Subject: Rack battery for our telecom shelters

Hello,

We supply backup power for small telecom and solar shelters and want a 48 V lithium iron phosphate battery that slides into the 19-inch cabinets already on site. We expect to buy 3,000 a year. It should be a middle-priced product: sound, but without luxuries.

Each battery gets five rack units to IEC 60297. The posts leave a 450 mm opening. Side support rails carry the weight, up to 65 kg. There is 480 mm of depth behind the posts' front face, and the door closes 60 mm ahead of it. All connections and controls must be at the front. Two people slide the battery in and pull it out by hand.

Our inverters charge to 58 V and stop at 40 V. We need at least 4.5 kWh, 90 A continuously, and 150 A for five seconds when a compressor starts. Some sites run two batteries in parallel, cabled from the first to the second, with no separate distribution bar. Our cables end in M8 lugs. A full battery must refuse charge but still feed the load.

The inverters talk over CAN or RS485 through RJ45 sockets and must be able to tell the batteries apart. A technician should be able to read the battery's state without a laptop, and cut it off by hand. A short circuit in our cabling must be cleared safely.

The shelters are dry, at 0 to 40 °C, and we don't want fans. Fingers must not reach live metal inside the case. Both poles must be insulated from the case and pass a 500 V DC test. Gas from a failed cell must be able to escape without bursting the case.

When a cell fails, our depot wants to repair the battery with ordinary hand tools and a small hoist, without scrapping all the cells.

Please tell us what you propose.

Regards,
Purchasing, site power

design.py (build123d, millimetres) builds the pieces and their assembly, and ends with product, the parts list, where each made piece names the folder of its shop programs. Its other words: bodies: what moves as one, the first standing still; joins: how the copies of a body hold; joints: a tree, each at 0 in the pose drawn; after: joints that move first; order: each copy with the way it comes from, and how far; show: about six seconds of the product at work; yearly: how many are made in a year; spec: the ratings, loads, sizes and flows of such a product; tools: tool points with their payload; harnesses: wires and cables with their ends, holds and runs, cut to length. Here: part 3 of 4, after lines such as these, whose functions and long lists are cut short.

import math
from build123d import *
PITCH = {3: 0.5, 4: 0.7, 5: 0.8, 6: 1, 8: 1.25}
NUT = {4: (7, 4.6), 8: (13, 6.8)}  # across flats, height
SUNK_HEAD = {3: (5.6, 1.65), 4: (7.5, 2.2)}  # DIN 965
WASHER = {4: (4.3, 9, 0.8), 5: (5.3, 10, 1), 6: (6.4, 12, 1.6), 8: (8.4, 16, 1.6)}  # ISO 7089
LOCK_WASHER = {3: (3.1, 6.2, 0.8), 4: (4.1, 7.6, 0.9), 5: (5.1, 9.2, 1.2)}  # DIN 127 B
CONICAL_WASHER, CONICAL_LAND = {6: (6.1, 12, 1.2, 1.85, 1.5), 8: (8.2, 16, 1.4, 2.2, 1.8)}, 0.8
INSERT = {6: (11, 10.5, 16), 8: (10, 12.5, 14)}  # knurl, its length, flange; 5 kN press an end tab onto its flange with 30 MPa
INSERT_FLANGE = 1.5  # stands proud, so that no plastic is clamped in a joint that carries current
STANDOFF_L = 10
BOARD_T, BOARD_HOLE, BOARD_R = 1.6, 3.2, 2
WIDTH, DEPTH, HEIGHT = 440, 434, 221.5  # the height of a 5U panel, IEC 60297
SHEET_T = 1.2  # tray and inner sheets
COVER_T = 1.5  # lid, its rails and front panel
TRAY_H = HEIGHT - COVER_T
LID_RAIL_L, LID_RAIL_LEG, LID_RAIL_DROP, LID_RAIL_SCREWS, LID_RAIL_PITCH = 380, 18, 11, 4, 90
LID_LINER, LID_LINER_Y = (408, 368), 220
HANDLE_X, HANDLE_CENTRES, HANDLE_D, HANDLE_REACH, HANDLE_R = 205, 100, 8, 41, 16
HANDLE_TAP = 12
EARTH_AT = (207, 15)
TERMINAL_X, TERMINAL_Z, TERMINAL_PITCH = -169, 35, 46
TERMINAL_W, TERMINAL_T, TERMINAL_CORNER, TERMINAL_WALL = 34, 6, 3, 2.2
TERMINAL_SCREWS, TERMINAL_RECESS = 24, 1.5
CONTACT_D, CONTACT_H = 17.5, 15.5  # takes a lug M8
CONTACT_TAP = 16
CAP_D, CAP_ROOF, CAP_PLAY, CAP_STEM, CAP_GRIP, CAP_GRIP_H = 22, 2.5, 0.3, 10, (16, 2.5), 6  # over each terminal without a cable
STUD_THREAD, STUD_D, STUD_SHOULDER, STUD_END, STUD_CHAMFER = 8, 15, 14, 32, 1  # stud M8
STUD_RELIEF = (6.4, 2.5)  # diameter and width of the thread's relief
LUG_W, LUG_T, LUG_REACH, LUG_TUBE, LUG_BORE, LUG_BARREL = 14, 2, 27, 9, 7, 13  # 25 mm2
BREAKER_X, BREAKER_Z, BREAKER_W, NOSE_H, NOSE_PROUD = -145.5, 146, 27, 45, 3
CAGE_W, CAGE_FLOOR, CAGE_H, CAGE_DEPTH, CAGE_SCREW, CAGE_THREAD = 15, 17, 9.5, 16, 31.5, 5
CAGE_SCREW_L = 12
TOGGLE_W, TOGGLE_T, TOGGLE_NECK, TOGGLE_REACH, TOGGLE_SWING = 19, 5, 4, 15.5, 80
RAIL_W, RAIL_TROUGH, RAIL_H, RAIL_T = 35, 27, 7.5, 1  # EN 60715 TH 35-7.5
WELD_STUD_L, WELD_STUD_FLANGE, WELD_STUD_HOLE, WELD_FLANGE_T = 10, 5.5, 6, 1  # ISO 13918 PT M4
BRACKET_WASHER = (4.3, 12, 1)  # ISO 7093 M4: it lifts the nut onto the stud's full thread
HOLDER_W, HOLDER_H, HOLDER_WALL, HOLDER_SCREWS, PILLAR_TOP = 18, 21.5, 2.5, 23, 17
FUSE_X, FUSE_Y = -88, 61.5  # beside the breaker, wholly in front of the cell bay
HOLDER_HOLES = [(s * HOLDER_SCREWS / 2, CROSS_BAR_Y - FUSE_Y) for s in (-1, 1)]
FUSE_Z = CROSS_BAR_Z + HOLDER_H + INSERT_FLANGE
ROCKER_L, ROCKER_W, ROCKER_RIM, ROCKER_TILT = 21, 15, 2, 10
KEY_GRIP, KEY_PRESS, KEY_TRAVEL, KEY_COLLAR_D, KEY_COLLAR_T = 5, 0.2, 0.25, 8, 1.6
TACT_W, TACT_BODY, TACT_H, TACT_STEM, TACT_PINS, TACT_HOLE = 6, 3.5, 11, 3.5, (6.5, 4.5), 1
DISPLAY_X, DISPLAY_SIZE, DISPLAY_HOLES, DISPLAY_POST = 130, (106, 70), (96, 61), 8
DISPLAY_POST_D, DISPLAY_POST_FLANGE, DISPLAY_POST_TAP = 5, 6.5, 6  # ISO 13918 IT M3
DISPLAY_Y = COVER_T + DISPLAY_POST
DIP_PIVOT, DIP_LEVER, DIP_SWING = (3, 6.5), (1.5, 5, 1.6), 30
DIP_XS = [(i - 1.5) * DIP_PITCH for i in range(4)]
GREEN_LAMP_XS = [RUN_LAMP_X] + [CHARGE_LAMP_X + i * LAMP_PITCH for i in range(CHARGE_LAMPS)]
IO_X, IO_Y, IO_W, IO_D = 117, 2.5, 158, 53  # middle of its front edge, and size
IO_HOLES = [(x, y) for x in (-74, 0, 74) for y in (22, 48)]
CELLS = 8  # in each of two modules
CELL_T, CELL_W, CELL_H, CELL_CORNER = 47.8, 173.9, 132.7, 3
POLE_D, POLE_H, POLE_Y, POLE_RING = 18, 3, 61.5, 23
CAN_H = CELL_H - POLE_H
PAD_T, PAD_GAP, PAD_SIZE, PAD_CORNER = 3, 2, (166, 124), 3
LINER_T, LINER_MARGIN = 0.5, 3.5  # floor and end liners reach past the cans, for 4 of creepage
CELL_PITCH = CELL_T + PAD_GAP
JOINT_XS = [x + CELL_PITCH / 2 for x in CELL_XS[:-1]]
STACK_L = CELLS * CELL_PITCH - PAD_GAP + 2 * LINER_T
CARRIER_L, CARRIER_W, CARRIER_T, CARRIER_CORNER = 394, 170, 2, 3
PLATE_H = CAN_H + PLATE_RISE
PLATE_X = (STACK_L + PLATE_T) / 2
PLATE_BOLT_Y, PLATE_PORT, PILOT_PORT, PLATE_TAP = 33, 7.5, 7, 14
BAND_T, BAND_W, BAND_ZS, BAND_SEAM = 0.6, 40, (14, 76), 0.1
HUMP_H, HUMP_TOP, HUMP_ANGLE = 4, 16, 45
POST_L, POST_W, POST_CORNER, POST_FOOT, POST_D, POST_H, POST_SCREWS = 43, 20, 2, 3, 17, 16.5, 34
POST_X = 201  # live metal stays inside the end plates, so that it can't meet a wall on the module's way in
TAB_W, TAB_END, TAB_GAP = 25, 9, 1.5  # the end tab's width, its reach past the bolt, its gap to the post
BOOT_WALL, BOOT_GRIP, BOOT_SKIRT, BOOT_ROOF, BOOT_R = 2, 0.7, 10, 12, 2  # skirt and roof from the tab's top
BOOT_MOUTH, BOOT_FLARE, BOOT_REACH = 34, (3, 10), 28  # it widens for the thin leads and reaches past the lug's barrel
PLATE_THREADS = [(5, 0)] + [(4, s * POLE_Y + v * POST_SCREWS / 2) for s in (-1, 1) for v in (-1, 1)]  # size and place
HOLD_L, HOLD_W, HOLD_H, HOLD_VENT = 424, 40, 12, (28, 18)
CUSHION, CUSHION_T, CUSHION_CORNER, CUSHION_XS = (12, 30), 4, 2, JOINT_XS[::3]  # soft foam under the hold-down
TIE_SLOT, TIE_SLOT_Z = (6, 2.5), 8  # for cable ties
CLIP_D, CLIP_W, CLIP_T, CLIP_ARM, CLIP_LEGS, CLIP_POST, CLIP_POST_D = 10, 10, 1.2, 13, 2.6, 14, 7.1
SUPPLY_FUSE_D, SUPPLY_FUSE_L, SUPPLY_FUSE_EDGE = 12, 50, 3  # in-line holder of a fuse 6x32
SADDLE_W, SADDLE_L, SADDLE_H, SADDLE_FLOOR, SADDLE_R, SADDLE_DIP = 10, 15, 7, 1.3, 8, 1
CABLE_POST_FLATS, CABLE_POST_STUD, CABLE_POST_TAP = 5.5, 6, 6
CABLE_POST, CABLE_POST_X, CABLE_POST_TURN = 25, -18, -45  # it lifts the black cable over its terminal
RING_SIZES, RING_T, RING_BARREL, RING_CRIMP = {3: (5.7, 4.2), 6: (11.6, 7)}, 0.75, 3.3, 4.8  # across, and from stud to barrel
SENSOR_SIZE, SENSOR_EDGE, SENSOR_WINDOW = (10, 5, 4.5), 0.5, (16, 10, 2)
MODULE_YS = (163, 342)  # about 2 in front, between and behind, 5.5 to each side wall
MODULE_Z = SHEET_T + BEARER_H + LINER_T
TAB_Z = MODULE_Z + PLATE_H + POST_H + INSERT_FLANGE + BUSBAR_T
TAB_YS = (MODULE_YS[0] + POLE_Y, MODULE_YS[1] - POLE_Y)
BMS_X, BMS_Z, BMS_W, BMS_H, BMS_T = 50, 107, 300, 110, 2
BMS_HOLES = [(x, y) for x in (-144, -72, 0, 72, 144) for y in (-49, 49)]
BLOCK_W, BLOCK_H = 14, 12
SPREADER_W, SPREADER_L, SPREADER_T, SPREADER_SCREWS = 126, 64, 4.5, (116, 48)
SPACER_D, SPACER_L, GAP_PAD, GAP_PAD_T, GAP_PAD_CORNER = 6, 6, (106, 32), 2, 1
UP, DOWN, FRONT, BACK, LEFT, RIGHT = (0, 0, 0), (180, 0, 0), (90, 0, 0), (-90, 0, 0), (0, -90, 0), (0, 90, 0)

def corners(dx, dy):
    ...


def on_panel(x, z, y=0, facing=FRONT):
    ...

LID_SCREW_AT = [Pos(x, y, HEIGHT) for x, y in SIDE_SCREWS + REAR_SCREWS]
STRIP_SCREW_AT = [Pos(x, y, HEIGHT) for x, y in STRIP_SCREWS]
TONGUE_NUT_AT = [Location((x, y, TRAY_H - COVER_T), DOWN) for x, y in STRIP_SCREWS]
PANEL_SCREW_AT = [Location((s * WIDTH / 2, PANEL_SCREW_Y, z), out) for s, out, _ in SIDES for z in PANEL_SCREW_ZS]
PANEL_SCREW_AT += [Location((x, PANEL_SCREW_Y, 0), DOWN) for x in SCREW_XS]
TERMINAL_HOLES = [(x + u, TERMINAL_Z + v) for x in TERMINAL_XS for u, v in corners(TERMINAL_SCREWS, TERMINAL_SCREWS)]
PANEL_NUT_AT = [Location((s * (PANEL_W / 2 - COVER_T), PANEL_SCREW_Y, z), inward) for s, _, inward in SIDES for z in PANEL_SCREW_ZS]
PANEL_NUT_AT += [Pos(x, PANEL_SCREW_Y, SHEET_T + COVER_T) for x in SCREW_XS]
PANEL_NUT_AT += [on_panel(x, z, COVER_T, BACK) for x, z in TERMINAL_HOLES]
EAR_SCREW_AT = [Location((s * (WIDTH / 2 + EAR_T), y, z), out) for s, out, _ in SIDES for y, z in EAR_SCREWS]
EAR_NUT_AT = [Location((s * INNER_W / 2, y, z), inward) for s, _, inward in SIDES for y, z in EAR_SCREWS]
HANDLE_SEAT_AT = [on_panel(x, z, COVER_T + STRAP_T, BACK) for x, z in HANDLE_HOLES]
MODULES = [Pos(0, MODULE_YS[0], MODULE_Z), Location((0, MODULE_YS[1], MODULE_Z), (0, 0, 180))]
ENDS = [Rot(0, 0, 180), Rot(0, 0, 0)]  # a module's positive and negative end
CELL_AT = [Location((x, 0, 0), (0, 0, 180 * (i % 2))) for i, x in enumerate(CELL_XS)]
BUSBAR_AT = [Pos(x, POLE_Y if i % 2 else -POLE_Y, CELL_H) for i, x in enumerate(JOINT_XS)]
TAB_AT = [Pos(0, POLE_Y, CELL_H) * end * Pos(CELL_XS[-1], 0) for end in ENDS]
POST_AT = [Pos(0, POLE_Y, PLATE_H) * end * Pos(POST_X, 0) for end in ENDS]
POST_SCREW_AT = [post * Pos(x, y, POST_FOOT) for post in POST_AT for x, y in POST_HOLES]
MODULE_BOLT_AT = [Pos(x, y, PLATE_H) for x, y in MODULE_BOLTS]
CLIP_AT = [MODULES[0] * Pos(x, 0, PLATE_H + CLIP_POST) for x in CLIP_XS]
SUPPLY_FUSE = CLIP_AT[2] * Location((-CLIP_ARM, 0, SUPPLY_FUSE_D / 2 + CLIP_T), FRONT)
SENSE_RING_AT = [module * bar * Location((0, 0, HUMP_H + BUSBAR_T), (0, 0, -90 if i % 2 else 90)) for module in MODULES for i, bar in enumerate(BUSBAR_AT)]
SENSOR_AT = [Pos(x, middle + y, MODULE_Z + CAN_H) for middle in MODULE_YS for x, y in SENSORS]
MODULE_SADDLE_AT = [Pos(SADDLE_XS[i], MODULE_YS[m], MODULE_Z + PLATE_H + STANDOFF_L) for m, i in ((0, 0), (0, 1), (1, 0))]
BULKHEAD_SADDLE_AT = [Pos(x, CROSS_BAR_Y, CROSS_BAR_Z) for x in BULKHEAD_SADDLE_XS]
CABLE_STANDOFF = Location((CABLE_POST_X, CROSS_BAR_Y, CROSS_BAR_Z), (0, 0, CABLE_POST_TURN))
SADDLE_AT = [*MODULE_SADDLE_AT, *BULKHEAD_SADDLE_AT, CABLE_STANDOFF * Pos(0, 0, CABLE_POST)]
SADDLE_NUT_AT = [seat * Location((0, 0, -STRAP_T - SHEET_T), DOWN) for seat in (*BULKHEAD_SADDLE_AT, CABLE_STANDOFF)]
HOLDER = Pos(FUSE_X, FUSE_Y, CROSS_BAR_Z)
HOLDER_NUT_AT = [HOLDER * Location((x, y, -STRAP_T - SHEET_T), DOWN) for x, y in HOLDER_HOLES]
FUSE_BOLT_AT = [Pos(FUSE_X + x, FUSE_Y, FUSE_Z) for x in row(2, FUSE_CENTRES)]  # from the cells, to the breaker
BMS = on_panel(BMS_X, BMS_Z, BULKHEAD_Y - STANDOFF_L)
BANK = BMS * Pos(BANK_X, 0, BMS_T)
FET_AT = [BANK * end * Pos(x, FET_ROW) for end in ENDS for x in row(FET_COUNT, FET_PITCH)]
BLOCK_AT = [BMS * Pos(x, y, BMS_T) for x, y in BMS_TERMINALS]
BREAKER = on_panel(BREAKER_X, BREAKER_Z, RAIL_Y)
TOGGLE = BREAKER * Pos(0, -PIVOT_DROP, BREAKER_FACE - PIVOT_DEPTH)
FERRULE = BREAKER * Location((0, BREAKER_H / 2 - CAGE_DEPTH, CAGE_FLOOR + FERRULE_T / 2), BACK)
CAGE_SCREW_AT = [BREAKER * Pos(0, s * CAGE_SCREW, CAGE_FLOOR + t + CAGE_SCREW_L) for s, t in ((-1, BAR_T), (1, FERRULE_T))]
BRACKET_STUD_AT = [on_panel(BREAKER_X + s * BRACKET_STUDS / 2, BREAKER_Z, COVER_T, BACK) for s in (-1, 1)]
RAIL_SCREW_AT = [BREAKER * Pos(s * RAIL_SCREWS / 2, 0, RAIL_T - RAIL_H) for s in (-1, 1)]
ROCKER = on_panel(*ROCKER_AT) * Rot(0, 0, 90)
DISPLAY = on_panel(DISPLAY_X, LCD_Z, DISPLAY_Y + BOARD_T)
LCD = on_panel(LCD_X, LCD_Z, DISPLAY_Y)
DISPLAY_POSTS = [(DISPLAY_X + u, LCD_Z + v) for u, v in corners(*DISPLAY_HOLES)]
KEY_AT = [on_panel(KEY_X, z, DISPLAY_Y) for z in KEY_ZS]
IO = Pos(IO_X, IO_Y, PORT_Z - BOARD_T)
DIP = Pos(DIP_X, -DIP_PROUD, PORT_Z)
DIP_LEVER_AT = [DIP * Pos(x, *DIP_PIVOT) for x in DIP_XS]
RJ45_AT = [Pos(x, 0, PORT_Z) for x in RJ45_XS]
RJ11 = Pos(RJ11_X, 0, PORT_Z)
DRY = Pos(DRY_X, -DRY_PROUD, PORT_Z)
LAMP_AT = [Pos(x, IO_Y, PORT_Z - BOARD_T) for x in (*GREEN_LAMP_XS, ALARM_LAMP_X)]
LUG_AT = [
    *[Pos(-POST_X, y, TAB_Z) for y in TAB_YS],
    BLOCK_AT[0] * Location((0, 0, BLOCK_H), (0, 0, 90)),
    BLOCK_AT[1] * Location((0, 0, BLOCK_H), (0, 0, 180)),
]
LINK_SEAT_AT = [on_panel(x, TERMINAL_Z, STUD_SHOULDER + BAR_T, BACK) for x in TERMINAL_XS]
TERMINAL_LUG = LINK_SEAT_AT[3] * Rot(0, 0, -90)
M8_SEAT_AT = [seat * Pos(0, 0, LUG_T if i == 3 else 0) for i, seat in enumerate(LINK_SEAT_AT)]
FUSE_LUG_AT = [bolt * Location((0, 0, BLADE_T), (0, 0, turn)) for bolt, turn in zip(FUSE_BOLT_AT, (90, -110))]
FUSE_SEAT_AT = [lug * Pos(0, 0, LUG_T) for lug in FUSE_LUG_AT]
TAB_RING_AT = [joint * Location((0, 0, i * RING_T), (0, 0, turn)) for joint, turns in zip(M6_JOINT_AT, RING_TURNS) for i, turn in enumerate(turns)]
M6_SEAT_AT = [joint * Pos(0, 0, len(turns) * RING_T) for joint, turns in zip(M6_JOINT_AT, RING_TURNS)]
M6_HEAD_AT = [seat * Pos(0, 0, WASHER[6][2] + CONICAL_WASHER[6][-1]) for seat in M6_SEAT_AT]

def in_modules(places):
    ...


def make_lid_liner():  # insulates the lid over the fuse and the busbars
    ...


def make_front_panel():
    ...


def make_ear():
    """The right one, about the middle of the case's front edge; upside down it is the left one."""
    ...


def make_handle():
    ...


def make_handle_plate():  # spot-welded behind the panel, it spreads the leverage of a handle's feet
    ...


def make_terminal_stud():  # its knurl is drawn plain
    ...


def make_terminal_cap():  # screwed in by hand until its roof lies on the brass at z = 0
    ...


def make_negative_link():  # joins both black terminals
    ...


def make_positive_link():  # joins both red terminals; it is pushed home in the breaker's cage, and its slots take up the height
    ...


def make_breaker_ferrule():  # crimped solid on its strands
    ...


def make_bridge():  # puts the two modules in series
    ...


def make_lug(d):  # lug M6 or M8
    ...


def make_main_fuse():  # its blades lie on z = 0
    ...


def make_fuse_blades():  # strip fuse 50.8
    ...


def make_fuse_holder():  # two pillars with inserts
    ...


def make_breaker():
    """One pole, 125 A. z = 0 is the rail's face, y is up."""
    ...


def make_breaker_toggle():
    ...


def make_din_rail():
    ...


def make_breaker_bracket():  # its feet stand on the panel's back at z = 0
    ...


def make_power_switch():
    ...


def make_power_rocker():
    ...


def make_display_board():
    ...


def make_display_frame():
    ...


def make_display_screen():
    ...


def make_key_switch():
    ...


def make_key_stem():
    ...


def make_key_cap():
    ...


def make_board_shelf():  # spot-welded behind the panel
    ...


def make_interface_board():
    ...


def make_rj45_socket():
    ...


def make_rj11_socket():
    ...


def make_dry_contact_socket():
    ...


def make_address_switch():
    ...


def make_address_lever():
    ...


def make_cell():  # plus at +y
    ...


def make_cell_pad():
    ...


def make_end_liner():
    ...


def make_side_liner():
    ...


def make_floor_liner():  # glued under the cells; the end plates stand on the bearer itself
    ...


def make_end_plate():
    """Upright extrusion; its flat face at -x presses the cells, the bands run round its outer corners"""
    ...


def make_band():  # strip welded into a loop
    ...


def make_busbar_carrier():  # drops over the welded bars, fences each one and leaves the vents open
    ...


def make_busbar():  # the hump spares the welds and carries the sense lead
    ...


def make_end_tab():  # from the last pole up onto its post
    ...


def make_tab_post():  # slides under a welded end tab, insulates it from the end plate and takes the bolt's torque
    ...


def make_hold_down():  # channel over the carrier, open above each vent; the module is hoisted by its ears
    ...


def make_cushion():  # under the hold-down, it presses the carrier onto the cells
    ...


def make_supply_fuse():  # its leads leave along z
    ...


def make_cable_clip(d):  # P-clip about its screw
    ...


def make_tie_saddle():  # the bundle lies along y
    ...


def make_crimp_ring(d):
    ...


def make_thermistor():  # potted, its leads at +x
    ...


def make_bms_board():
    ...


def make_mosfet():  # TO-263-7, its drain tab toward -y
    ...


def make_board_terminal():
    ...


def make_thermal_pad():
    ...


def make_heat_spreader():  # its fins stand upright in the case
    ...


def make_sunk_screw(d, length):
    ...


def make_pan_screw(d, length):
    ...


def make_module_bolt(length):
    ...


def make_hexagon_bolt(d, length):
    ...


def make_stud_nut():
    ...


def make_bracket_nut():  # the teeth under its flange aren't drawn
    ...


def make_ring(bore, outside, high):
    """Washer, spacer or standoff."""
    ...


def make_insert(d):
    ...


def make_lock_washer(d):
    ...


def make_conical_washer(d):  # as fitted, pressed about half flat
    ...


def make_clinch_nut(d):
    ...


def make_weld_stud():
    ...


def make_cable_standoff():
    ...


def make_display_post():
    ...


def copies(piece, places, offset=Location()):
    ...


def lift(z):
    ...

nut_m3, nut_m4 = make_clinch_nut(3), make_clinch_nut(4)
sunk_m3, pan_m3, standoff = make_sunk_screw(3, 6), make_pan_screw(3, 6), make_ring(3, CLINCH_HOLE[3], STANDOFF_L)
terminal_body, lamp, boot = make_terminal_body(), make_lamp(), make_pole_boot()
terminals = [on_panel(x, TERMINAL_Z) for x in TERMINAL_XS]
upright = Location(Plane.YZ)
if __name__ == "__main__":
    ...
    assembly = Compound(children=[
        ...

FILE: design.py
        Pos(0, LID_LINER_Y, TRAY_H - LINER_T) * make_lid_liner(),  # Lid liner-1
        *copies(nut_m3, TONGUE_NUT_AT),  # Tongue nut
        *copies(sunk_m3, LID_SCREW_AT + STRIP_SCREW_AT),  # Lid screw
        *copies(make_ear(), [Location((-WIDTH / 2, 0, HEIGHT / 2), (0, 180, 0)), Pos(WIDTH / 2, 0, HEIGHT / 2)]),  # Ear
        *copies(make_sunk_screw(4, 8), EAR_SCREW_AT),  # Ear screw

        Location() * make_front_panel(),  # Front panel-1
        *copies(nut_m3, PANEL_NUT_AT),  # Panel nut
        *copies(sunk_m3, PANEL_SCREW_AT),  # Panel screw
        *copies(make_handle(), [on_panel(s * HANDLE_X, HEIGHT / 2) for s in (-1, 1)]),  # Handle
        *copies(make_handle_plate(), [on_panel(s * HANDLE_X, HEIGHT / 2, COVER_T, BACK) for s in (-1, 1)]),  # Handle plate
        *copies(make_lock_washer(4), HANDLE_SEAT_AT),  # Handle washer
        *copies(make_pan_screw(4, 12), HANDLE_SEAT_AT, lift(LOCK_WASHER[4][2])),  # Handle screw
        on_panel(*EARTH_AT, COVER_T, BACK) * make_clinch_nut(5),  # Earth nut-1
        on_panel(*EARTH_AT) * make_ring(*WASHER[5]),  # Earth washer-1
        on_panel(*EARTH_AT, -WASHER[5][2]) * make_lock_washer(5),  # Earth lock washer-1
        on_panel(*EARTH_AT, -WASHER[5][2] - LOCK_WASHER[5][2]) * make_pan_screw(5, 10),  # Earth screw-1

        *copies(terminal_body, terminals[:2]),  # Red terminal body
        *copies(terminal_body, terminals[2:]),  # Black terminal body
        *copies(make_terminal_stud(), terminals),  # Terminal stud
        *copies(make_terminal_cap(), terminals, lift(CONTACT_H)),  # Terminal cap
        *copies(make_pan_screw(3, 10), [on_panel(x, z, TERMINAL_RECESS - TERMINAL_T) for x, z in TERMINAL_HOLES]),  # Flange screw
        LINK_SEAT_AT[0] * Location((TERMINAL_PITCH / 2, 0, 0), DOWN) * make_positive_link(),  # Positive link-1
        LINK_SEAT_AT[2] * Location((TERMINAL_PITCH / 2, 0, 0), DOWN) * make_negative_link(),  # Negative link-1
        TERMINAL_LUG * make_lug(8),  # Terminal lug-1
        *copies(make_ring(*WASHER[8]), M8_SEAT_AT),  # Stud washer
        *copies(make_conical_washer(8), M8_SEAT_AT, lift(WASHER[8][2])),  # Stud conical washer
        *copies(make_stud_nut(), M8_SEAT_AT, lift(WASHER[8][2] + CONICAL_WASHER[8][-1])),  # Stud nut

        BREAKER * make_breaker(),  # Breaker-1
        TOGGLE * Rot(TOGGLE_SWING / 2, 0, 0) * make_breaker_toggle(),  # Breaker toggle-1
        *copies(make_pan_screw(6, CAGE_SCREW_L), CAGE_SCREW_AT),  # Cage screw
        FERRULE * make_breaker_ferrule(),  # Breaker ferrule-1
        BREAKER * make_din_rail(),  # DIN rail-1
        on_panel(BREAKER_X, BREAKER_Z, COVER_T, BACK) * make_breaker_bracket(),  # Breaker bracket-1
        *copies(make_pan_screw(4, 6), RAIL_SCREW_AT),  # Rail screw
        *copies(nut_m4, RAIL_SCREW_AT, Location((0, 0, -RAIL_T - SHEET_T), DOWN)),  # Rail nut
        *copies(make_weld_stud(), BRACKET_STUD_AT),  # Bracket stud
        *copies(make_ring(*BRACKET_WASHER), BRACKET_STUD_AT, lift(SHEET_T)),  # Bracket washer
        *copies(make_bracket_nut(), BRACKET_STUD_AT, lift(SHEET_T + BRACKET_WASHER[2])),  # Bracket nut

        HOLDER * make_fuse_holder(),  # Fuse holder-1
        *copies(make_insert(8), FUSE_BOLT_AT, lift(-INSERT_FLANGE)),  # Holder insert
        *copies(nut_m3, HOLDER_NUT_AT),  # Holder nut
        *copies(make_pan_screw(3, 10), [HOLDER * Pos(x, y, HOLDER_WALL) for x, y in HOLDER_HOLES]),  # Holder screw
        Pos(FUSE_X, FUSE_Y, FUSE_Z) * make_main_fuse(),  # Main fuse-1
        Pos(FUSE_X, FUSE_Y, FUSE_Z) * make_fuse_blades(),  # Fuse blades-1
        *copies(make_lug(8), FUSE_LUG_AT),  # Fuse lug
        *copies(make_ring(*WASHER[8]), FUSE_SEAT_AT),  # Fuse washer
        *copies(make_conical_washer(8), FUSE_SEAT_AT, lift(WASHER[8][2])),  # Fuse conical washer
        *copies(make_hexagon_bolt(8, 20), FUSE_SEAT_AT, lift(WASHER[8][2] + CONICAL_WASHER[8][-1])),  # Fuse bolt

        ROCKER * make_power_switch(),  # Power switch-1
        ROCKER * Location((0, 0, ROCKER_RIM / 2), (0, -ROCKER_TILT, 0)) * make_power_rocker(),  # Power rocker-1
        DISPLAY * make_display_board(),  # Display board-1
        LCD * make_display_frame(),  # Display frame-1
        LCD * make_display_screen(),  # Display screen-1
        *copies(make_key_switch(), KEY_AT),  # Key switch
        *copies(make_key_stem(), KEY_AT),  # Key stem
        *copies(make_key_cap(), KEY_AT, lift(TACT_H - KEY_GRIP)),  # Key cap
        *copies(make_display_post(), [on_panel(x, z, COVER_T, BACK) for x, z in DISPLAY_POSTS]),  # Display post
        *copies(pan_m3, [on_panel(x, z, DISPLAY_Y + BOARD_T, BACK) for x, z in DISPLAY_POSTS]),  # Display screw

        Pos(IO_X, 0, 0) * make_board_shelf(),  # Board shelf-1
        IO * make_interface_board(),  # Interface board-1
        *copies(standoff, [IO * Pos(u, v, -STANDOFF_L) for u, v in IO_HOLES]),  # Shelf standoff
        *copies(pan_m3, [IO * Pos(u, v, BOARD_T) for u, v in IO_HOLES]),  # Interface screw
        *copies(make_rj45_socket(), RJ45_AT),  # RJ45 socket
        RJ11 * make_rj11_socket(),  # RJ11 socket-1
        DRY * make_dry_contact_socket(),  # Dry contact socket-1
        DIP * make_address_switch(),  # Address switch-1
        *copies(make_address_lever(), DIP_LEVER_AT, Rot(DIP_SWING / 2, 0, 0)),  # Address lever
        *copies(lamp, LAMP_AT[:-1]),  # Green lamp
        LAMP_AT[-1] * lamp,  # Alarm lamp-1

        *copies(make_cell(), in_modules(CELL_AT)),  # Cell
        *copies(make_cell_pad(), in_modules([Pos(x - PAD_T / 2, 0, CAN_H / 2) for x in JOINT_XS]), upright),  # Cell pad
        *copies(make_end_liner(), in_modules(ENDS), Pos(STACK_L / 2 - LINER_T, 0, (CAN_H + LINER_MARGIN) / 2) * upright),  # End liner
        *copies(make_side_liner(), in_modules(ENDS), Location((0, -CELL_W / 2, CAN_H / 2), FRONT)),  # Side liner
        *copies(make_floor_liner(), MODULES, lift(-LINER_T)),  # Floor liner
        *copies(make_end_plate(), in_modules(ENDS), Pos(PLATE_X, 0, 0)),  # End plate
        *copies(make_band(), in_modules([lift(z) for z in BAND_ZS])),  # Band
        *copies(make_busbar_carrier(), MODULES, lift(CAN_H)),  # Busbar carrier
        *copies(make_busbar(), in_modules(BUSBAR_AT)),  # Busbar
        *copies(nut_m3, in_modules(BUSBAR_AT), Location((0, 0, HUMP_H), DOWN)),  # Sense nut
        *copies(make_crimp_ring(3), SENSE_RING_AT),  # Sense ring
        *copies(make_lock_washer(3), SENSE_RING_AT, lift(RING_T)),  # Sense lock washer
        *copies(pan_m3, SENSE_RING_AT, lift(RING_T + LOCK_WASHER[3][2])),  # Sense screw
        *copies(make_thermistor(), SENSOR_AT),  # Thermistor

        *copies(make_end_tab(), in_modules(TAB_AT)),  # End tab
        *copies(make_tab_post(), in_modules(POST_AT)),  # Tab post
        *copies(make_insert(6), in_modules(POST_AT), lift(POST_H)),  # Post insert
        *copies(make_ring(*WASHER[4]), in_modules(POST_SCREW_AT)),  # Post washer
        *copies(make_pan_screw(4, 12), in_modules(POST_SCREW_AT), lift(WASHER[4][2])),  # Post screw
        *copies(make_cushion(), in_modules([Pos(x, 0, CAN_H + CARRIER_T) for x in CUSHION_XS])),  # Cushion
        *copies(make_hold_down(), [Pos(0, y, MODULE_Z + PLATE_H) for y in MODULE_YS]),  # Hold down
        *copies(make_pan_screw(5, 12), in_modules(ENDS), Pos(PLATE_X, 0, PLATE_H + SHEET_T)),  # Hold down screw
        *copies(make_ring(4, CLIP_POST_D, CLIP_POST), CLIP_AT, lift(-CLIP_POST)),  # Clip standoff
        *copies(make_cable_clip(CLIP_D), CLIP_AT[:2]),  # Cable clip
        CLIP_AT[2] * make_cable_clip(SUPPLY_FUSE_D),  # Holder clip-1
        SUPPLY_FUSE * make_supply_fuse(),  # Supply fuse-1
        *copies(make_pan_screw(4, 12), CLIP_AT, lift(CLIP_LEGS)),  # Clip screw
        *copies(standoff, MODULE_SADDLE_AT, lift(-STANDOFF_L)),  # Saddle standoff
        *copies(nut_m3, SADDLE_NUT_AT),  # Saddle nut
        CABLE_STANDOFF * make_cable_standoff(),  # Cable standoff-1
        *copies(make_tie_saddle(), SADDLE_AT),  # Tie saddle
        *copies(pan_m3, [*MODULE_SADDLE_AT, SADDLE_AT[-1]], lift(SADDLE_FLOOR)),  # Saddle screw
        *copies(make_pan_screw(3, 8), BULKHEAD_SADDLE_AT, lift(SADDLE_FLOOR)),  # Bar saddle screw
        *copies(make_ring(*WASHER[6]), in_modules(MODULE_BOLT_AT)),  # Module washer
        *copies(make_module_bolt(150), in_modules(MODULE_BOLT_AT), lift(WASHER[6][2])),  # Module bolt
        Location((POST_X, sum(TAB_YS) / 2, TAB_Z), (0, 0, 90)) * make_bridge(),  # Bridge-1
        *copies(make_lug(6), LUG_AT),  # Cable lug
        *copies(make_crimp_ring(6), TAB_RING_AT),  # Tab ring
        *copies(make_ring(*WASHER[6]), M6_SEAT_AT),  # Lug washer
        *copies(make_conical_washer(6), M6_SEAT_AT, lift(WASHER[6][2])),  # Lug conical washer
        *copies(make_hexagon_bolt(6, 16), M6_HEAD_AT[:2] + M6_HEAD_AT[4:]),  # Tab bolt
        *copies(make_hexagon_bolt(6, 16), M6_HEAD_AT[2:4]),  # Lug bolt
        LUG_AT[0] * lift(-BOOT_SKIRT) * boot,  # Red pole boot-1
        LUG_AT[1] * lift(-BOOT_SKIRT) * boot,  # Black pole boot-1

        BMS * make_bms_board(),  # BMS board-1
        *copies(standoff, [BMS * Pos(u, v, -STANDOFF_L) for u, v in BMS_HOLES]),  # BMS standoff
        *copies(make_pan_screw(3, 8), [BMS * Pos(u, v, BMS_T) for u, v in BMS_HOLES]),  # BMS screw
        *copies(make_mosfet(), FET_AT),  # MOSFET
        *copies(make_board_terminal(), BLOCK_AT),  # Board terminal
        BANK * lift(SPACER_L - GAP_PAD_T) * make_thermal_pad(),  # Thermal pad-1
        BANK * lift(SPACER_L) * make_heat_spreader(),  # Heat spreader-1
        *copies(make_ring(BOARD_HOLE, SPACER_D, SPACER_L), [BANK * Pos(u, v) for u, v in corners(*SPREADER_SCREWS)]),  # Spreader spacer
        *copies(make_pan_screw(3, 12), [BANK * Location((u, v, -BMS_T), DOWN) for u, v in corners(*SPREADER_SCREWS)]),  # Spreader screw
    ])


# ================================================================ product
X, Y, Z = Vector(1, 0, 0), Vector(0, 1, 0), Vector(0, 0, 1)
CASE_PAINT, PANEL_PAINT = "#7a7369 paint", "#384244 paint"
CELL_NAME = "prismatic cell LiFePO4 3.2 V 100 Ah, 173.9 x 47.8 x 132.7"
FUSE_NAME = "bolt-down strip fuse 160 A, 80 V DC, 10 kA, M8 at 50.8"
BREAKER_NAME = "DC circuit breaker 1-pole 125 A 80 V 10 kA, 27 wide"
ROCKER_NAME = "snap-in switch with a plain red rocker, 21 x 15, 1-pole, 6 A"
LCD_NAME = "graphic LCD 128 x 64 dots with controller and backlight, frame 80 x 50, 3.3 V 0.2 W"
TACT_NAME = "tactile switch 6 x 6 x 11, through-hole, 1.6 N"
DIP_NAME = "piano DIP switch, 4 ways, 24 V 25 mA"
SHORTEST_LEAD = 30


def thread(d, start, end, male=False):
    return {"male": male, "d": d, "pitch": PITCH[d], "from": list(start), "to": list(end)}


def made(folder, material, finish, **more):
    return {"folder": folder, "material": material, "finish": finish, **more}


def bought(name, material, finish, grams, **more):
    return {"bought": name, "material": material, "finish": finish, "grams": grams, **more}


def sunk(d, length, grams):
    return bought(f"countersunk screw DIN 965 M{d} x {length}, cross recess", "steel, class 4.8", "zinc steel", grams,
                  threads=[thread(d, (0, 0, -SUNK_HEAD[d][1]), (0, 0, -length), True)])


def flanged_insert(d, grams):
    knurl, deep, flange = INSERT[d]
    return bought(f"moulding insert M{d}, diamond knurl {knurl} x {deep}, flange {flange}", "brass, nickel plated", "nickel", grams,
                  threads=[thread(d, (0, 0, INSERT_FLANGE), (0, 0, -deep))])


def lock_washer(d, grams):
    return bought(f"spring lock washer M{d}, DIN 127 B, {' x '.join(map(str, LOCK_WASHER[d]))}", "zinc steel", "zinc steel", grams)


def conical_washer(d, grams):
    bore, outside, t, free, _ = CONICAL_WASHER[d]
    return bought(f"conical spring washer M{d}, NF E 25-511 Z, {bore} x {outside} x {t}, free height {free}", "spring steel", "zinc steel", grams)


def each(piece, count, batch=0):
    """Names of the first count copies of a piece, or of a later batch of as many."""
    return [f"{piece}-{batch * count + i + 1}" for i in range(count)]


def joined(names, to, how):
    return [[name, to, how] for name in names]


def put(names, way=None, travel=30):
    step = {"put": [names] if isinstance(names, str) else names}
    return step if way is None else {**step, "from": list(way), "travel": travel}


def led(names, *moves):
    """A step of several straight moves, listed from the piece's place outward."""
    return {**put(names), "path": [list(move) for move in moves]}


def along_axes(piece, places, travel=15):
    """Fasteners go in along their own axes, a step for each direction."""
    ways = {}
    for name, place in zip(each(piece, len(places)), places):
        ways.setdefault(tuple(round(v) for v in place.z_axis.direction), []).append(name)
    return [put(names, way, travel) for way, names in ways.items()]


def group(name, *steps):
    return {"group": name, "steps": list(steps)}


def bolted(batch, bolts, *moves):
    return [led(names, *moves) for names in (each("Lug washer", 2, batch), each("Lug conical washer", 2, batch), bolts)]


def module_joins(m):
    cells, joins = each("Cell", CELLS, m), []
    for i, (pad, busbar, nut) in enumerate(zip(*(each(piece, CELLS - 1, m) for piece in ("Cell pad", "Busbar", "Sense nut")))):
        joins += joined(cells[i:i + 2], pad, "glue") + joined(cells[i:i + 2], busbar, "weld") + [[nut, busbar, "press"]]  # laser welds
    ends = (each(piece, 2, m) for piece in ("End liner", "End plate", "End tab", "Tab post", "Post insert"))
    for i, liner, plate, tab, post, insert in zip((0, -1), *ends):
        joins += joined((cells[i], plate), liner, "glue") + [[tab, cells[i], "weld"], [post, insert, "overmould"]]
        joins += joined(each("Band", 2, m), plate, "tie")  # not wound: the pressed stack springs back into welded loops
    for liner in each("Side liner", 2, m) + each("Floor liner", 1, m):
        joins += joined(cells, liner, "glue")
    joins += joined(each("Cushion", len(CUSHION_XS), m), f"Busbar carrier-{m + 1}", "glue")
    return joins + [[sensor, cell, "glue"] for sensor, cell in zip(each("Thermistor", 2, m), (cells[-3], cells[2]) if m else (cells[2], cells[-3]))]


def module_steps(m):
    plates, liners, sides, posts, inserts = (each(piece, 2, m) for piece in ("End plate", "End liner", "Side liner", "Tab post", "Post insert"))
    busbars, nuts = each("Busbar", CELLS - 1, m), each("Sense nut", CELLS - 1, m)
    along, across = (X, Y) if m == 0 else (-X, -Y)
    stack = [put(plates[0]), put(liners[0], along)]
    for cell, sheet in zip(each("Cell", CELLS, m), each("Cell pad", CELLS - 1, m) + liners[1:]):
        stack += [put(cell, along), put(sheet, along)]
    return [
        *[group(f"{bar} with nut", put(bar), put(nut, -Z)) for bar, nut in zip(busbars, nuts)],
        *[group(f"{post} with insert", put(insert), put(post, -Z)) for post, insert in zip(posts, inserts)],
        group(f"module {m + 1}", *stack, put(plates[1], along), put(sides[0], across), put(sides[1], -across),
              *[put(band, Z, 150) for band in each("Band", 2, m)], led(each("Floor liner", 1, m), Z * -30),
              *[put(f"@{bar} with nut", Z) for bar in busbars], put(each("End tab", 2, m), Z),  # welded in a jig, before the mouldings go on
              put(each("Busbar carrier", 1, m), Z),
              *[put(f"@{post} with insert", way) for post, way in zip(posts, (-along, along))],
              put(each("Post washer", 4, m), Z), put(each("Post screw", 4, m), Z),
              put(each("Cushion", len(CUSHION_XS), m), Z),
              put(f"@hold down {m + 1}", Z), put(each("Hold down screw", 2, m), Z), put(each("Thermistor", 2, m), Z)),
    ]


def hinge(name, place, swing):
    return {"name": name, "type": "hinge", "on": "case", "moves": name, "at": list(place.position), "axis": [-1, 0, 0], "range": [0, swing]}


def lug_end(on, lug, place, d):
    mouth = (place * Pos(LUG_REACH, 0, LUG_TUBE / 2)).position
    return {"on": on, "drawn": lug, "by": f"ring M{d}", "at": list(mouth), "out": list(place.x_axis.direction)}


def ring_end(on, ring, place, d):
    mouth = (place * Pos(RING_SIZES[d][1] + RING_CRIMP, 0, RING_BARREL / 2)).position
    return {"on": on, "drawn": ring, "by": f"ring M{d}", "at": list(mouth), "out": list(place.x_axis.direction)}


def supply_fuse_end(side):
    """Side 1 faces the panel."""
    return {"on": "Supply fuse-1", "by": "lead", "at": list((SUPPLY_FUSE * lift(side * SUPPLY_FUSE_L / 2)).position), "out": [0, -side, 0]}


def boot_mouth(pole, side):
    """Where a thin lead leaves a pole boot, beside the cable."""
    return list((LUG_AT[pole] * Pos(BOOT_REACH, side * TAB_W / 2, LUG_TUBE / 2)).position)


def cable_clip(i):
    return {"by": f"Cable clip-{i + 1}", "at": list((CLIP_AT[i] * Pos(-CLIP_ARM, 0, CLIP_D / 2 + CLIP_T)).position), "along": [0, 1, 0]}


def tie_saddle(i, across=8):
    bundle = SADDLE_AT[i] * lift(SADDLE_H - SADDLE_DIP + across / 2)
    return {"tie": f"Tie saddle-{i + 1}", "at": list(bundle.position), "along": list(-bundle.y_axis.direction)}


def sense_harness(m, socket, pins, tab_rings, saddles):
    """A lead from each busbar and end tab of a module, and its thermistors. A sleeved branch is tied along each side of the hold-down;
    the rear one crosses it on the first saddle, takes up the front one, and the trunk runs over the other saddles to the BMS."""
    top = CELLS * (2 - m)
    ends = {net: ring_end(tab, f"Tab ring-{i + 1}", TAB_RING_AT[i], 6) for net, tab, i in tab_rings}
    led_through = {"B0" if m else "B16": [boot_mouth(m, 1)]}
    if m == 0:
        ends["PLUS"] = supply_fuse_end(1)
    for step, i in enumerate(range(m * (CELLS - 1), (m + 1) * (CELLS - 1)), 1):
        ends[f"B{top - step}"] = ring_end(f"Busbar-{i + 1}", f"Sense ring-{i + 1}", SENSE_RING_AT[i], 3)
    for i in (2 * m, 2 * m + 1):
        leads = SENSOR_AT[i].position + (SENSOR_SIZE[0] / 2, 0, SENSOR_SIZE[2] - 1.2)
        ends[f"T{len(SENSOR_AT) - i}"] = {"on": f"Thermistor-{i + 1}", "by": "lead", "at": list(leads), "out": [1, 0, 0], "row": [0, 1, 0], "pitch": 1.2}

    holds = {f"saddle {k + 1}": tie_saddle(i) for k, i in enumerate(saddles)}
    trunk = ["saddle 1", "fork", *list(holds)[1:]]
    trunk_x, middle, trunk_z = holds["saddle 1"]["at"]
    holds["fork"] = {"at": [trunk_x, middle - POLE_Y, trunk_z + 6], "along": [0, -1, 0]}

    def run(*names):
        """Each stretch is as long as a smooth curve between its two ends."""
        via = [names[0]]
        for start, end in zip(names, names[1:]):
            a, b, points = (ends | holds)[start], holds[end], led_through.get(start, [])
            curve = Edge.make_spline([a["at"], *points, b["at"]], [a.get("out") or a["along"], b["along"]])
            via += [max(math.ceil(curve.length), SHORTEST_LEAD), *points, end]
        return via

    runs = [{"via": run(*trunk), "cover": "grey spiral"}, [trunk[-1], 65, "plug"]]
    for side, title, junction in ((1, "rear", "saddle 1"), (-1, "front", "fork")):
        for name in [name for name, end in ends.items() if side * (end["at"][1] - middle) > 0]:
            x, via = led_through.get(name, [ends[name]["at"]])[-1][0], [name]
            way = 1 if x < trunk_x else -1
            for i, tie_x in list(enumerate(JOINT_XS, 1))[::way]:
                if way * (tie_x - x) > CELL_PITCH / 3 and way * (trunk_x - tie_x) > 0:
                    via.append(f"{title} tie {i}")
                    if via[-1] in holds:
                        break
                    at = [tie_x, middle + side * (HOLD_W / 2 + 3), MODULE_Z + PLATE_H + TIE_SLOT_Z + 1]
                    holds[via[-1]] = {"tie": f"Hold down-{m + 1}", "at": at, "along": [way, 0, 0]}
            else:
                via.append(junction)
            runs.append({"via": run(*via), "cover": "white sleeve"})

    ends["plug"] = {"board": "BMS board-1", "ref": socket}
    wires, nets = [], pins.split()
    for pin, net in enumerate(nets, 1):
        if net.startswith("B"):
            wires.append([net, f"{net}.1", f"plug.{pin}", "AWG22 black" if net == "B0" else "AWG22 white", 0.1])
        elif net.startswith("T"):
            wires += [[net, f"{net}.1", f"plug.{pin}", "AWG26 black", 0.001], ["GND", f"{net}.2", f"plug.{pin + 1}", "AWG26 black", 0.001]]
    if "PLUS" in ends:
        ends["supply"] = {"board": "BMS board-1", "ref": "J5"}
        runs.append([trunk[-1], 80, "supply"])
        wires.append(["B+", "PLUS.1", "supply.2", "AWG18 red", 4])
    return {"name": f"Sense leads {m + 1}", "after": "Tab bolt-4", "ends": ends, "holds": holds, "runs": runs, "wires": wires}


def board_lead(name, socket, pins, length):
    """Pin to pin from the BMS to a board on the panel, long enough to be plugged before the panel goes in."""
    colours = {"+5V": "red", "+3V3": "orange", "GND": "black"}
    return {"name": f"{name} lead", "after": "BMS screw-1",
            "ends": {"bms": {"board": "BMS board-1", "ref": socket}, "panel": {"board": f"{name} board-1", "ref": "J1"}},
            "runs": [{"via": ["bms", length, "panel"], "cover": "braid"}],
            "wires": [[net, f"bms.{pin}", f"panel.{pin}", f"AWG26 {colours.get(net, 'white')}", 0.2 if net in colours else 0.01]
                      for pin, net in enumerate(pins.split(), 1)]}


KEYS = ("menu key", "enter key", "down key", "escape key")
ADDRESSES = [f"address {i + 1}" for i in range(len(DIP_XS))]
SOCKETS = [*each("RJ45 socket", 2), "RJ11 socket-1", "Dry contact socket-1"]
LAMPS = [*each("Green lamp", len(GREEN_LAMP_XS)), "Alarm lamp-1"]
TERMINALS = list(zip(each("Red terminal body", 2) + each("Black terminal body", 2), each("Terminal stud", 4)))
STANDARD = {
    "CLINCH M3": ("Lid nut", "Wall nut", "Rear nut", "Tongue nut", "Panel nut", "Sense nut", "Saddle nut", "Holder nut"), "CLINCH M4": ("Ear nut", "Rail nut"),
    "CLINCH M5": ("Earth nut",), "CLINCH M6": ("Bearer nut",),
    "STANDOFF M3x10": ("Shelf standoff", "BMS standoff", "Saddle standoff"), "STANDOFF M4x14": ("Clip standoff",),
    "ISO7045 M3x6": ("Display screw", "Interface screw", "Sense screw", "Saddle screw"), "ISO7045 M3x8": ("BMS screw", "Bar saddle screw"),
    "ISO7045 M3x10": ("Flange screw", "Holder screw"), "ISO7045 M3x12": ("Spreader screw",), "ISO7045 M4x6": ("Rail screw",),
    "ISO7045 M4x12": ("Handle screw", "Post screw", "Clip screw"), "ISO7045 M5x10": ("Earth screw",), "ISO7045 M5x12": ("Hold down screw",),
    "ISO7045 M6x12": ("Cage screw",), "ISO4762 M6x150": ("Module bolt",), "ISO4017 M6x16": ("Lug bolt", "Tab bolt"),
    "ISO4017 M8x20": ("Fuse bolt",), "ISO4032 M8": ("Stud nut",), "ISO7089 M4": ("Post washer",),
    "ISO7089 M5": ("Earth washer",), "ISO7089 M6": ("Lug washer", "Module washer"), "ISO7089 M8": ("Stud washer", "Fuse washer"),
}

product = {
    "name": "Rack-mount LiFePO4 battery module, 48 V 100 Ah, 5U",
    "yearly": 3000,
    "pieces": {
        "Tray": made("tray", "steel DC01", CASE_PAINT),
        "Rear panel": made("rear_panel", "steel DC01", CASE_PAINT),
        "Bulkhead": made("bulkhead", "steel DC01", CASE_PAINT),
        "Cross bar": made("cross_bar", "mild steel S235", CASE_PAINT),
        "Bearer": made("bearer", "steel DC01", CASE_PAINT),
        "Lid rail": made("lid_rail", "steel DC01", "zinc steel"),
        "Lid": made("lid", "steel DC01", CASE_PAINT),
        "Lid tongue": made("lid_tongue", "steel DC01", CASE_PAINT),
        "Lid liner": made("lid_liner", "G10 laminate", "#c9b23c plastic"),
        "Front panel": made("front_panel", "steel DC01", PANEL_PAINT),
        "Board shelf": made("board_shelf", "steel DC01", PANEL_PAINT),
        "Ear": made("ear", "steel DC01", PANEL_PAINT),
        "Handle": made("handle", "mild steel S235", "chrome",
                       threads=[thread(4, (0, s * HANDLE_CENTRES / 2, 0), (0, s * HANDLE_CENTRES / 2, HANDLE_TAP)) for s in (-1, 1)]),
        "Handle plate": made("handle_plate", "mild steel S235", PANEL_PAINT),
        "Breaker bracket": made("breaker_bracket", "steel DC01", "zinc steel"),
        "Red terminal body": made("terminal_body", "PA6-GF30 V0", "#d8505c plastic"),
        "Black terminal body": made("terminal_body", "PA6-GF30 V0", "#2c2d33 plastic"),
        "Terminal stud": made("terminal_stud", "brass C360", "nickel", threads=[
            thread(STUD_THREAD, (0, 0, CONTACT_H), (0, 0, CONTACT_H - CONTACT_TAP)),
            thread(STUD_THREAD, (0, 0, -STUD_SHOULDER - STUD_RELIEF[1]), (0, 0, -STUD_END), True)]),
        "Terminal cap": made("terminal_cap", "PA6-GF30 V0", "black plastic", threads=[thread(STUD_THREAD, (0, 0, 0), (0, 0, -CAP_STEM), True)]),
        "Positive link": made("positive_link", "copper ETP", "tin"),
        "Negative link": made("negative_link", "copper ETP", "tin"),
        "Fuse holder": made("fuse_holder", "PA6-GF30 V0", "black plastic"),
        "Bridge": made("bridge", "copper ETP", "tin"),
        "Key cap": made("key_cap", "TPU", "white plastic"),
        "Display board": made("display_board", "FR4", "green"),
        "Interface board": made("interface_board", "FR4", "green"),
        "BMS board": made("bms_board", "FR4", "green"),
        "Heat spreader": made("heat_spreader", "aluminium 6063-T6", "aluminium",
                              threads=[thread(3, (u, v, 0), (u, v, SPREADER_T)) for u, v in corners(*SPREADER_SCREWS)]),
        "Thermal pad": made("thermal_pad", "silicone", "grey rubber"),  # a soft, ceramic-filled gap pad of 1.5 W/mK
        "Cell pad": made("cell_pad", "foam", "black rubber"),  # firm, flame-retardant PU foam, adhesive on both sides
        "Cushion": made("cushion", "foam", "black rubber"),  # soft, self-adhesive CR sponge
        "End liner": made("end_liner", "G10 laminate", "#c9b23c plastic"),
        "Side liner": made("side_liner", "G10 laminate", "#c9b23c plastic"),
        "Floor liner": made("floor_liner", "G10 laminate", "#c9b23c plastic"),
        "End plate": made("end_plate", "aluminium 6063-T6", "aluminium",
                          threads=[thread(d, (0, y, PLATE_H), (0, y, PLATE_H - PLATE_TAP)) for d, y in PLATE_THREADS]),
        "Band": made("band", "stainless steel 304", "stainless steel"),
        "Busbar carrier": made("busbar_carrier", "PC-ABS V0", "black plastic"),
        "Busbar": made("busbar", "aluminium 1350", "aluminium"),
        "End tab": made("end_tab", "aluminium 1050-H14", "nickel"),
        "Red pole boot": made("pole_boot", "silicone", "red rubber"),
        "Black pole boot": made("pole_boot", "silicone", "black rubber"),
        "Tab post": made("tab_post", "PA6-GF30 V0", "black plastic"),
        "Hold down": made("hold_down", "steel DC01", "black paint"),

        "Cell": bought(CELL_NAME, "aluminium case, blue film", "#1565d8 plastic", 2300),
        "Main fuse": bought(FUSE_NAME, "ceramic", "#e8e4d8 plastic", 12),
        "Fuse blades": bought(FUSE_NAME, "copper, tinned", "tin", 14),
        "Breaker": bought(BREAKER_NAME, "PA6-GF30 V0", "#e4eaea plastic", 150, threads=[
            thread(6, (0, s * CAGE_SCREW, CAGE_FLOOR + CAGE_H + CAGE_THREAD), (0, s * CAGE_SCREW, CAGE_FLOOR + CAGE_H)) for s in (-1, 1)]),
        "Breaker toggle": bought(BREAKER_NAME, "PA6", "#3f86f0 plastic", 4),
        "DIN rail": bought("DIN rail EN 60715 TH 35-7.5, 62 long", "galvanised steel DX51D", "zinc steel", 21),
        "Power switch": bought(ROCKER_NAME, "pa66", "black plastic", 2.8),
        "Power rocker": bought(ROCKER_NAME, "pa66", "#e0506a plastic", 0.9),
        "Display frame": bought(LCD_NAME, "mild steel", "black", 12),
        "Display screen": bought(LCD_NAME, "glass and acrylic light guide", "#04204a plastic", 42),
        "Key switch": bought(TACT_NAME, "pa6", "black plastic", 0.25),
        "Key stem": bought(TACT_NAME, "pom", "grey plastic", 0.1),
        "RJ45 socket": bought("RJ45 board socket, two ports, 8P8C, right angle", "PBT-GF30 V0", "black plastic", 6),
        "RJ11 socket": bought("RJ11 board socket, 6P6C, right angle", "PBT-GF30 V0", "black plastic", 2.5),
        "Dry contact socket": bought("pluggable terminal header 3.81, 4 poles, 8 A", "PA6 V0", "#7fbf98 plastic", 1.2),
        "Address switch": bought(DIP_NAME, "PBT-GF30 V0", "#c8445c plastic", 1.2),
        "Address lever": bought(DIP_NAME, "pom", "white plastic", 0.02),
        "Green lamp": bought("right-angle board LED, green, 3 mm, 2 V 5 mA", "epoxy", "green plastic", 0.3),
        "Alarm lamp": bought("right-angle board LED, red, 3 mm, 2 V 5 mA", "epoxy", "red plastic", 0.3),
        "MOSFET": bought("N-channel MOSFET IPB180N10S4-02, TO-263-7, 100 V, 2.5 milliohm, 0.4 W", "epoxy and copper", "black plastic", 1.5),
        "Board terminal": bought("solder-on power terminal M6, 130 A", "brass, tinned", "tin", 16, threads=[thread(6, (0, 0, BLOCK_H), (0, 0, 0))]),
        "Cable lug": bought("tubular cable lug 25 mm2, M6", "copper, tinned", "tin", 6.8),
        "Terminal lug": bought("tubular cable lug 25 mm2, M8", "copper, tinned", "tin", 6.6),
        "Fuse lug": bought("tubular cable lug 25 mm2, M8", "copper, tinned", "tin", 6.6),
        "Breaker ferrule": bought("wire-end ferrule 25 mm2 x 18, DIN 46228-1, crimped on its strands", "copper, tinned", "tin", 5),
        "Supply fuse": bought("in-line holder with AWG18 leads and a ceramic fuse 6x32, 7 A, 125 V DC, 10 kA", "pa66", "black plastic", 8),
        "Pilot pin": bought("self-clinching pilot pin 6 x 16, ribbed under its head, tapered tip", "stainless steel 304", "stainless steel", 3.5),
        "Post insert": flanged_insert(6, 8),
        "Holder insert": flanged_insert(8, 4.3),
        "Cable clip": bought("nylon cable clip for 10 mm, screw M4", "pa6", "black plastic", 0.85, flexible=True),
        "Holder clip": bought("nylon cable clip for 12 mm, screw M4", "pa6", "black plastic", 0.95, flexible=True),
        "Tie saddle": bought("screw-on cable tie mount 15 x 10 x 7, M3, nylon", "pa66", "white plastic", 0.8),
        "Cable standoff": bought("hexagon standoff M3 x 25, male and female, 5.5 across flats", "zinc steel", "zinc steel", 6,
                                 threads=[thread(3, (0, 0, 0), (0, 0, -CABLE_POST_STUD), True),
                                          thread(3, (0, 0, CABLE_POST), (0, 0, CABLE_POST - CABLE_POST_TAP))]),
        "Sense ring": bought("crimp ring terminal M3, 0.25-1.5 mm2", "copper, tinned", "tin", 0.4),
        "Tab ring": bought("crimp ring terminal M6, 0.25-1.5 mm2", "copper, tinned", "tin", 0.8),
        "Thermistor": bought("NTC thermistor 10 k, B 3435, potted 10 x 5 x 4.5, with two leads", "epoxy", "black plastic", 0.4),
        "Spreader spacer": bought("aluminium round spacer M3 x 6, plain, outside 6", "aluminium", "aluminium", 0.33),
        "Bracket stud": bought("weld stud M4 x 10, ISO 13918 PT, steel 4.8, copper plated", "mild steel S235", "copper plated steel", 0.9,
                               threads=[thread(4, (0, 0, 2 * WELD_FLANGE_T), (0, 0, WELD_STUD_L), True)]),
        "Bracket washer": bought("large or penny washer ISO7093 M4, 12 x 1, zinc steel", "mild steel", "zinc steel", 0.77),
        "Bracket nut": bought("locking nut M4 with a flange of 10, zinc plated", "steel, class 8", "zinc steel", 1.5,
                              threads=[thread(4, (0, 0, 0), (0, 0, NUT[4][1]))]),
        "Display post": bought("tapped weld stud M3, 5 x 8, ISO 13918 IT, steel 4.8, copper plated", "mild steel S235", "copper plated steel", 1,
                               threads=[thread(3, (0, 0, DISPLAY_POST), (0, 0, DISPLAY_POST - DISPLAY_POST_TAP))]),
        "Stud conical washer": conical_washer(8, 1.7),
        "Fuse conical washer": conical_washer(8, 1.7),
        "Lug conical washer": conical_washer(6, 0.8),
        "Earth lock washer": lock_washer(5, 0.4),
        "Handle washer": lock_washer(4, 0.2),
        "Sense lock washer": lock_washer(3, 0.1),
        "Lid screw": sunk(3, 6, 0.4),
        "Panel screw": sunk(3, 6, 0.4),
        "Wall screw": sunk(3, 6, 0.4),
        "Ear screw": sunk(4, 8, 0.9),
        **{piece: {"bought": name} for name, pieces in STANDARD.items() for piece in pieces},
    },
    "bodies": {
        "case": ["Tray-1"],
        "breaker": ["Breaker toggle-1"],
        "power": ["Power rocker-1"],
        **{key: [f"Key stem-{i + 1}", f"Key cap-{i + 1}"] for i, key in enumerate(KEYS)},
        **{address: [f"Address lever-{i + 1}"] for i, address in enumerate(ADDRESSES)},
    },
    "joints": [
        hinge("breaker", TOGGLE, TOGGLE_SWING),
        hinge("power", ROCKER * lift(ROCKER_RIM / 2), 2 * ROCKER_TILT),
        *[{"name": key, "type": "slide", "on": "case", "moves": key, "at": list(place.position), "axis": [0, 1, 0], "range": [0, KEY_TRAVEL]}
          for key, place in zip(KEYS, KEY_AT)],
        *[hinge(address, place, DIP_SWING) for address, place in zip(ADDRESSES, DIP_LEVER_AT)],
    ],
    "joins": [
        # spot welds
        *joined(["Rear panel-1", "Bulkhead-1", "Cross bar-1", *each("Bearer", 2)], "Tray-1", "weld"),
        ["Lid tongue-1", "Lid-1", "weld"], ["Cross bar-1", "Bulkhead-1", "weld"],
        *joined(["Board shelf-1", *each("Handle plate", 2)], "Front panel-1", "weld"),
        # capacitor-discharge stud welds, which leave the panel's face unmarked
        *joined(each("Bracket stud", 2) + each("Display post", 4), "Front panel-1", "weld"),
        # self-clinching nuts, pins and standoffs
        *joined(each("Ear nut", 12), "Tray-1", "press"),
        *[join for i in range(2) for join in joined(each("Lid nut", 3, i) + each("Wall nut", LID_RAIL_SCREWS, i), f"Lid rail-{i + 1}", "press")],
        *joined(each("Rear nut", 3), "Rear panel-1", "press"),
        *joined(each("Tongue nut", 3), "Lid tongue-1", "press"),
        *joined(each("Panel nut", len(PANEL_NUT_AT)) + ["Earth nut-1"], "Front panel-1", "press"),
        *joined(each("Clip standoff", 3) + each("Saddle standoff", 2), "Hold down-1", "press"), ["Saddle standoff-3", "Hold down-2", "press"],
        *joined(each("Saddle nut", len(SADDLE_NUT_AT)) + each("Holder nut", 2), "Bulkhead-1", "press"),
        *joined(each("Rail nut", 2), "Breaker bracket-1", "press"),
        *joined(each("BMS standoff", len(BMS_HOLES)), "Bulkhead-1", "press"),
        *joined(each("Shelf standoff", 6), "Board shelf-1", "press"),
        *[join for m in range(2) for join in joined(each("Bearer nut", 4, m) + each("Pilot pin", 2, m), f"Bearer-{m + 1}", "press") + module_joins(m)],
        *[[body, stud, "overmould"] for body, stud in TERMINALS],
        *[["Fuse holder-1", insert, "overmould"] for insert in each("Holder insert", 2)],
        ["Power switch-1", "Front panel-1", "snap"],
        ["Red pole boot-1", "End tab-1", "snap"], ["Black pole boot-1", "End tab-4", "snap"],
        ["Holder clip-1", "Supply fuse-1", "clamp"],
        *[[cap, stem, "press"] for cap, stem in zip(each("Key cap", 4), each("Key stem", 4))],
        *joined(["Display screen-1", *each("Key switch", 4)], "Display board-1", "solder"),
        *joined(SOCKETS + LAMPS + ["Address switch-1"], "Interface board-1", "solder"),
        *joined(each("MOSFET", len(FET_AT)) + each("Board terminal", 2), "BMS board-1", "solder"),
        ["Lid liner-1", "Lid-1", "glue"],
        ["Thermal pad-1", "Heat spreader-1", "glue"],  # it clings by its own tack
    ],
    "order": [
        put("Tray-1"), *along_axes("Ear nut", EAR_NUT_AT),
        group("bulkhead", put("Bulkhead-1"), put(each("Saddle nut", len(SADDLE_NUT_AT)) + each("Holder nut", 2), -Z),
              put(each("BMS standoff", len(BMS_HOLES)), Y), put("Cross bar-1", Z)),
        put("@bulkhead", Y, DEPTH),
        *[group(f"bearer {m + 1}", put(f"Bearer-{m + 1}"), put(each("Bearer nut", 4, m) + each("Pilot pin", 2, m), -Z)) for m in range(2)],
        put("@bearer 1", Y, DEPTH), put("@bearer 2", Y, DEPTH),
        group("rear panel", put("Rear panel-1"), put(each("Rear nut", 3), -Z)), put("@rear panel", Y),

        group("spreader", put("Heat spreader-1"), put("Thermal pad-1", Y)),
        group("BMS", put("BMS board-1"), put(each("MOSFET", len(FET_AT)), -Y), put(each("Board terminal", 2), -Y),
              put(each("Spreader spacer", 4), -Y), put("@spreader", -Y), put(each("Spreader screw", 4), Y)),

        group("hold down 2", put("Hold down-2"), put("Saddle standoff-3", -Z)),
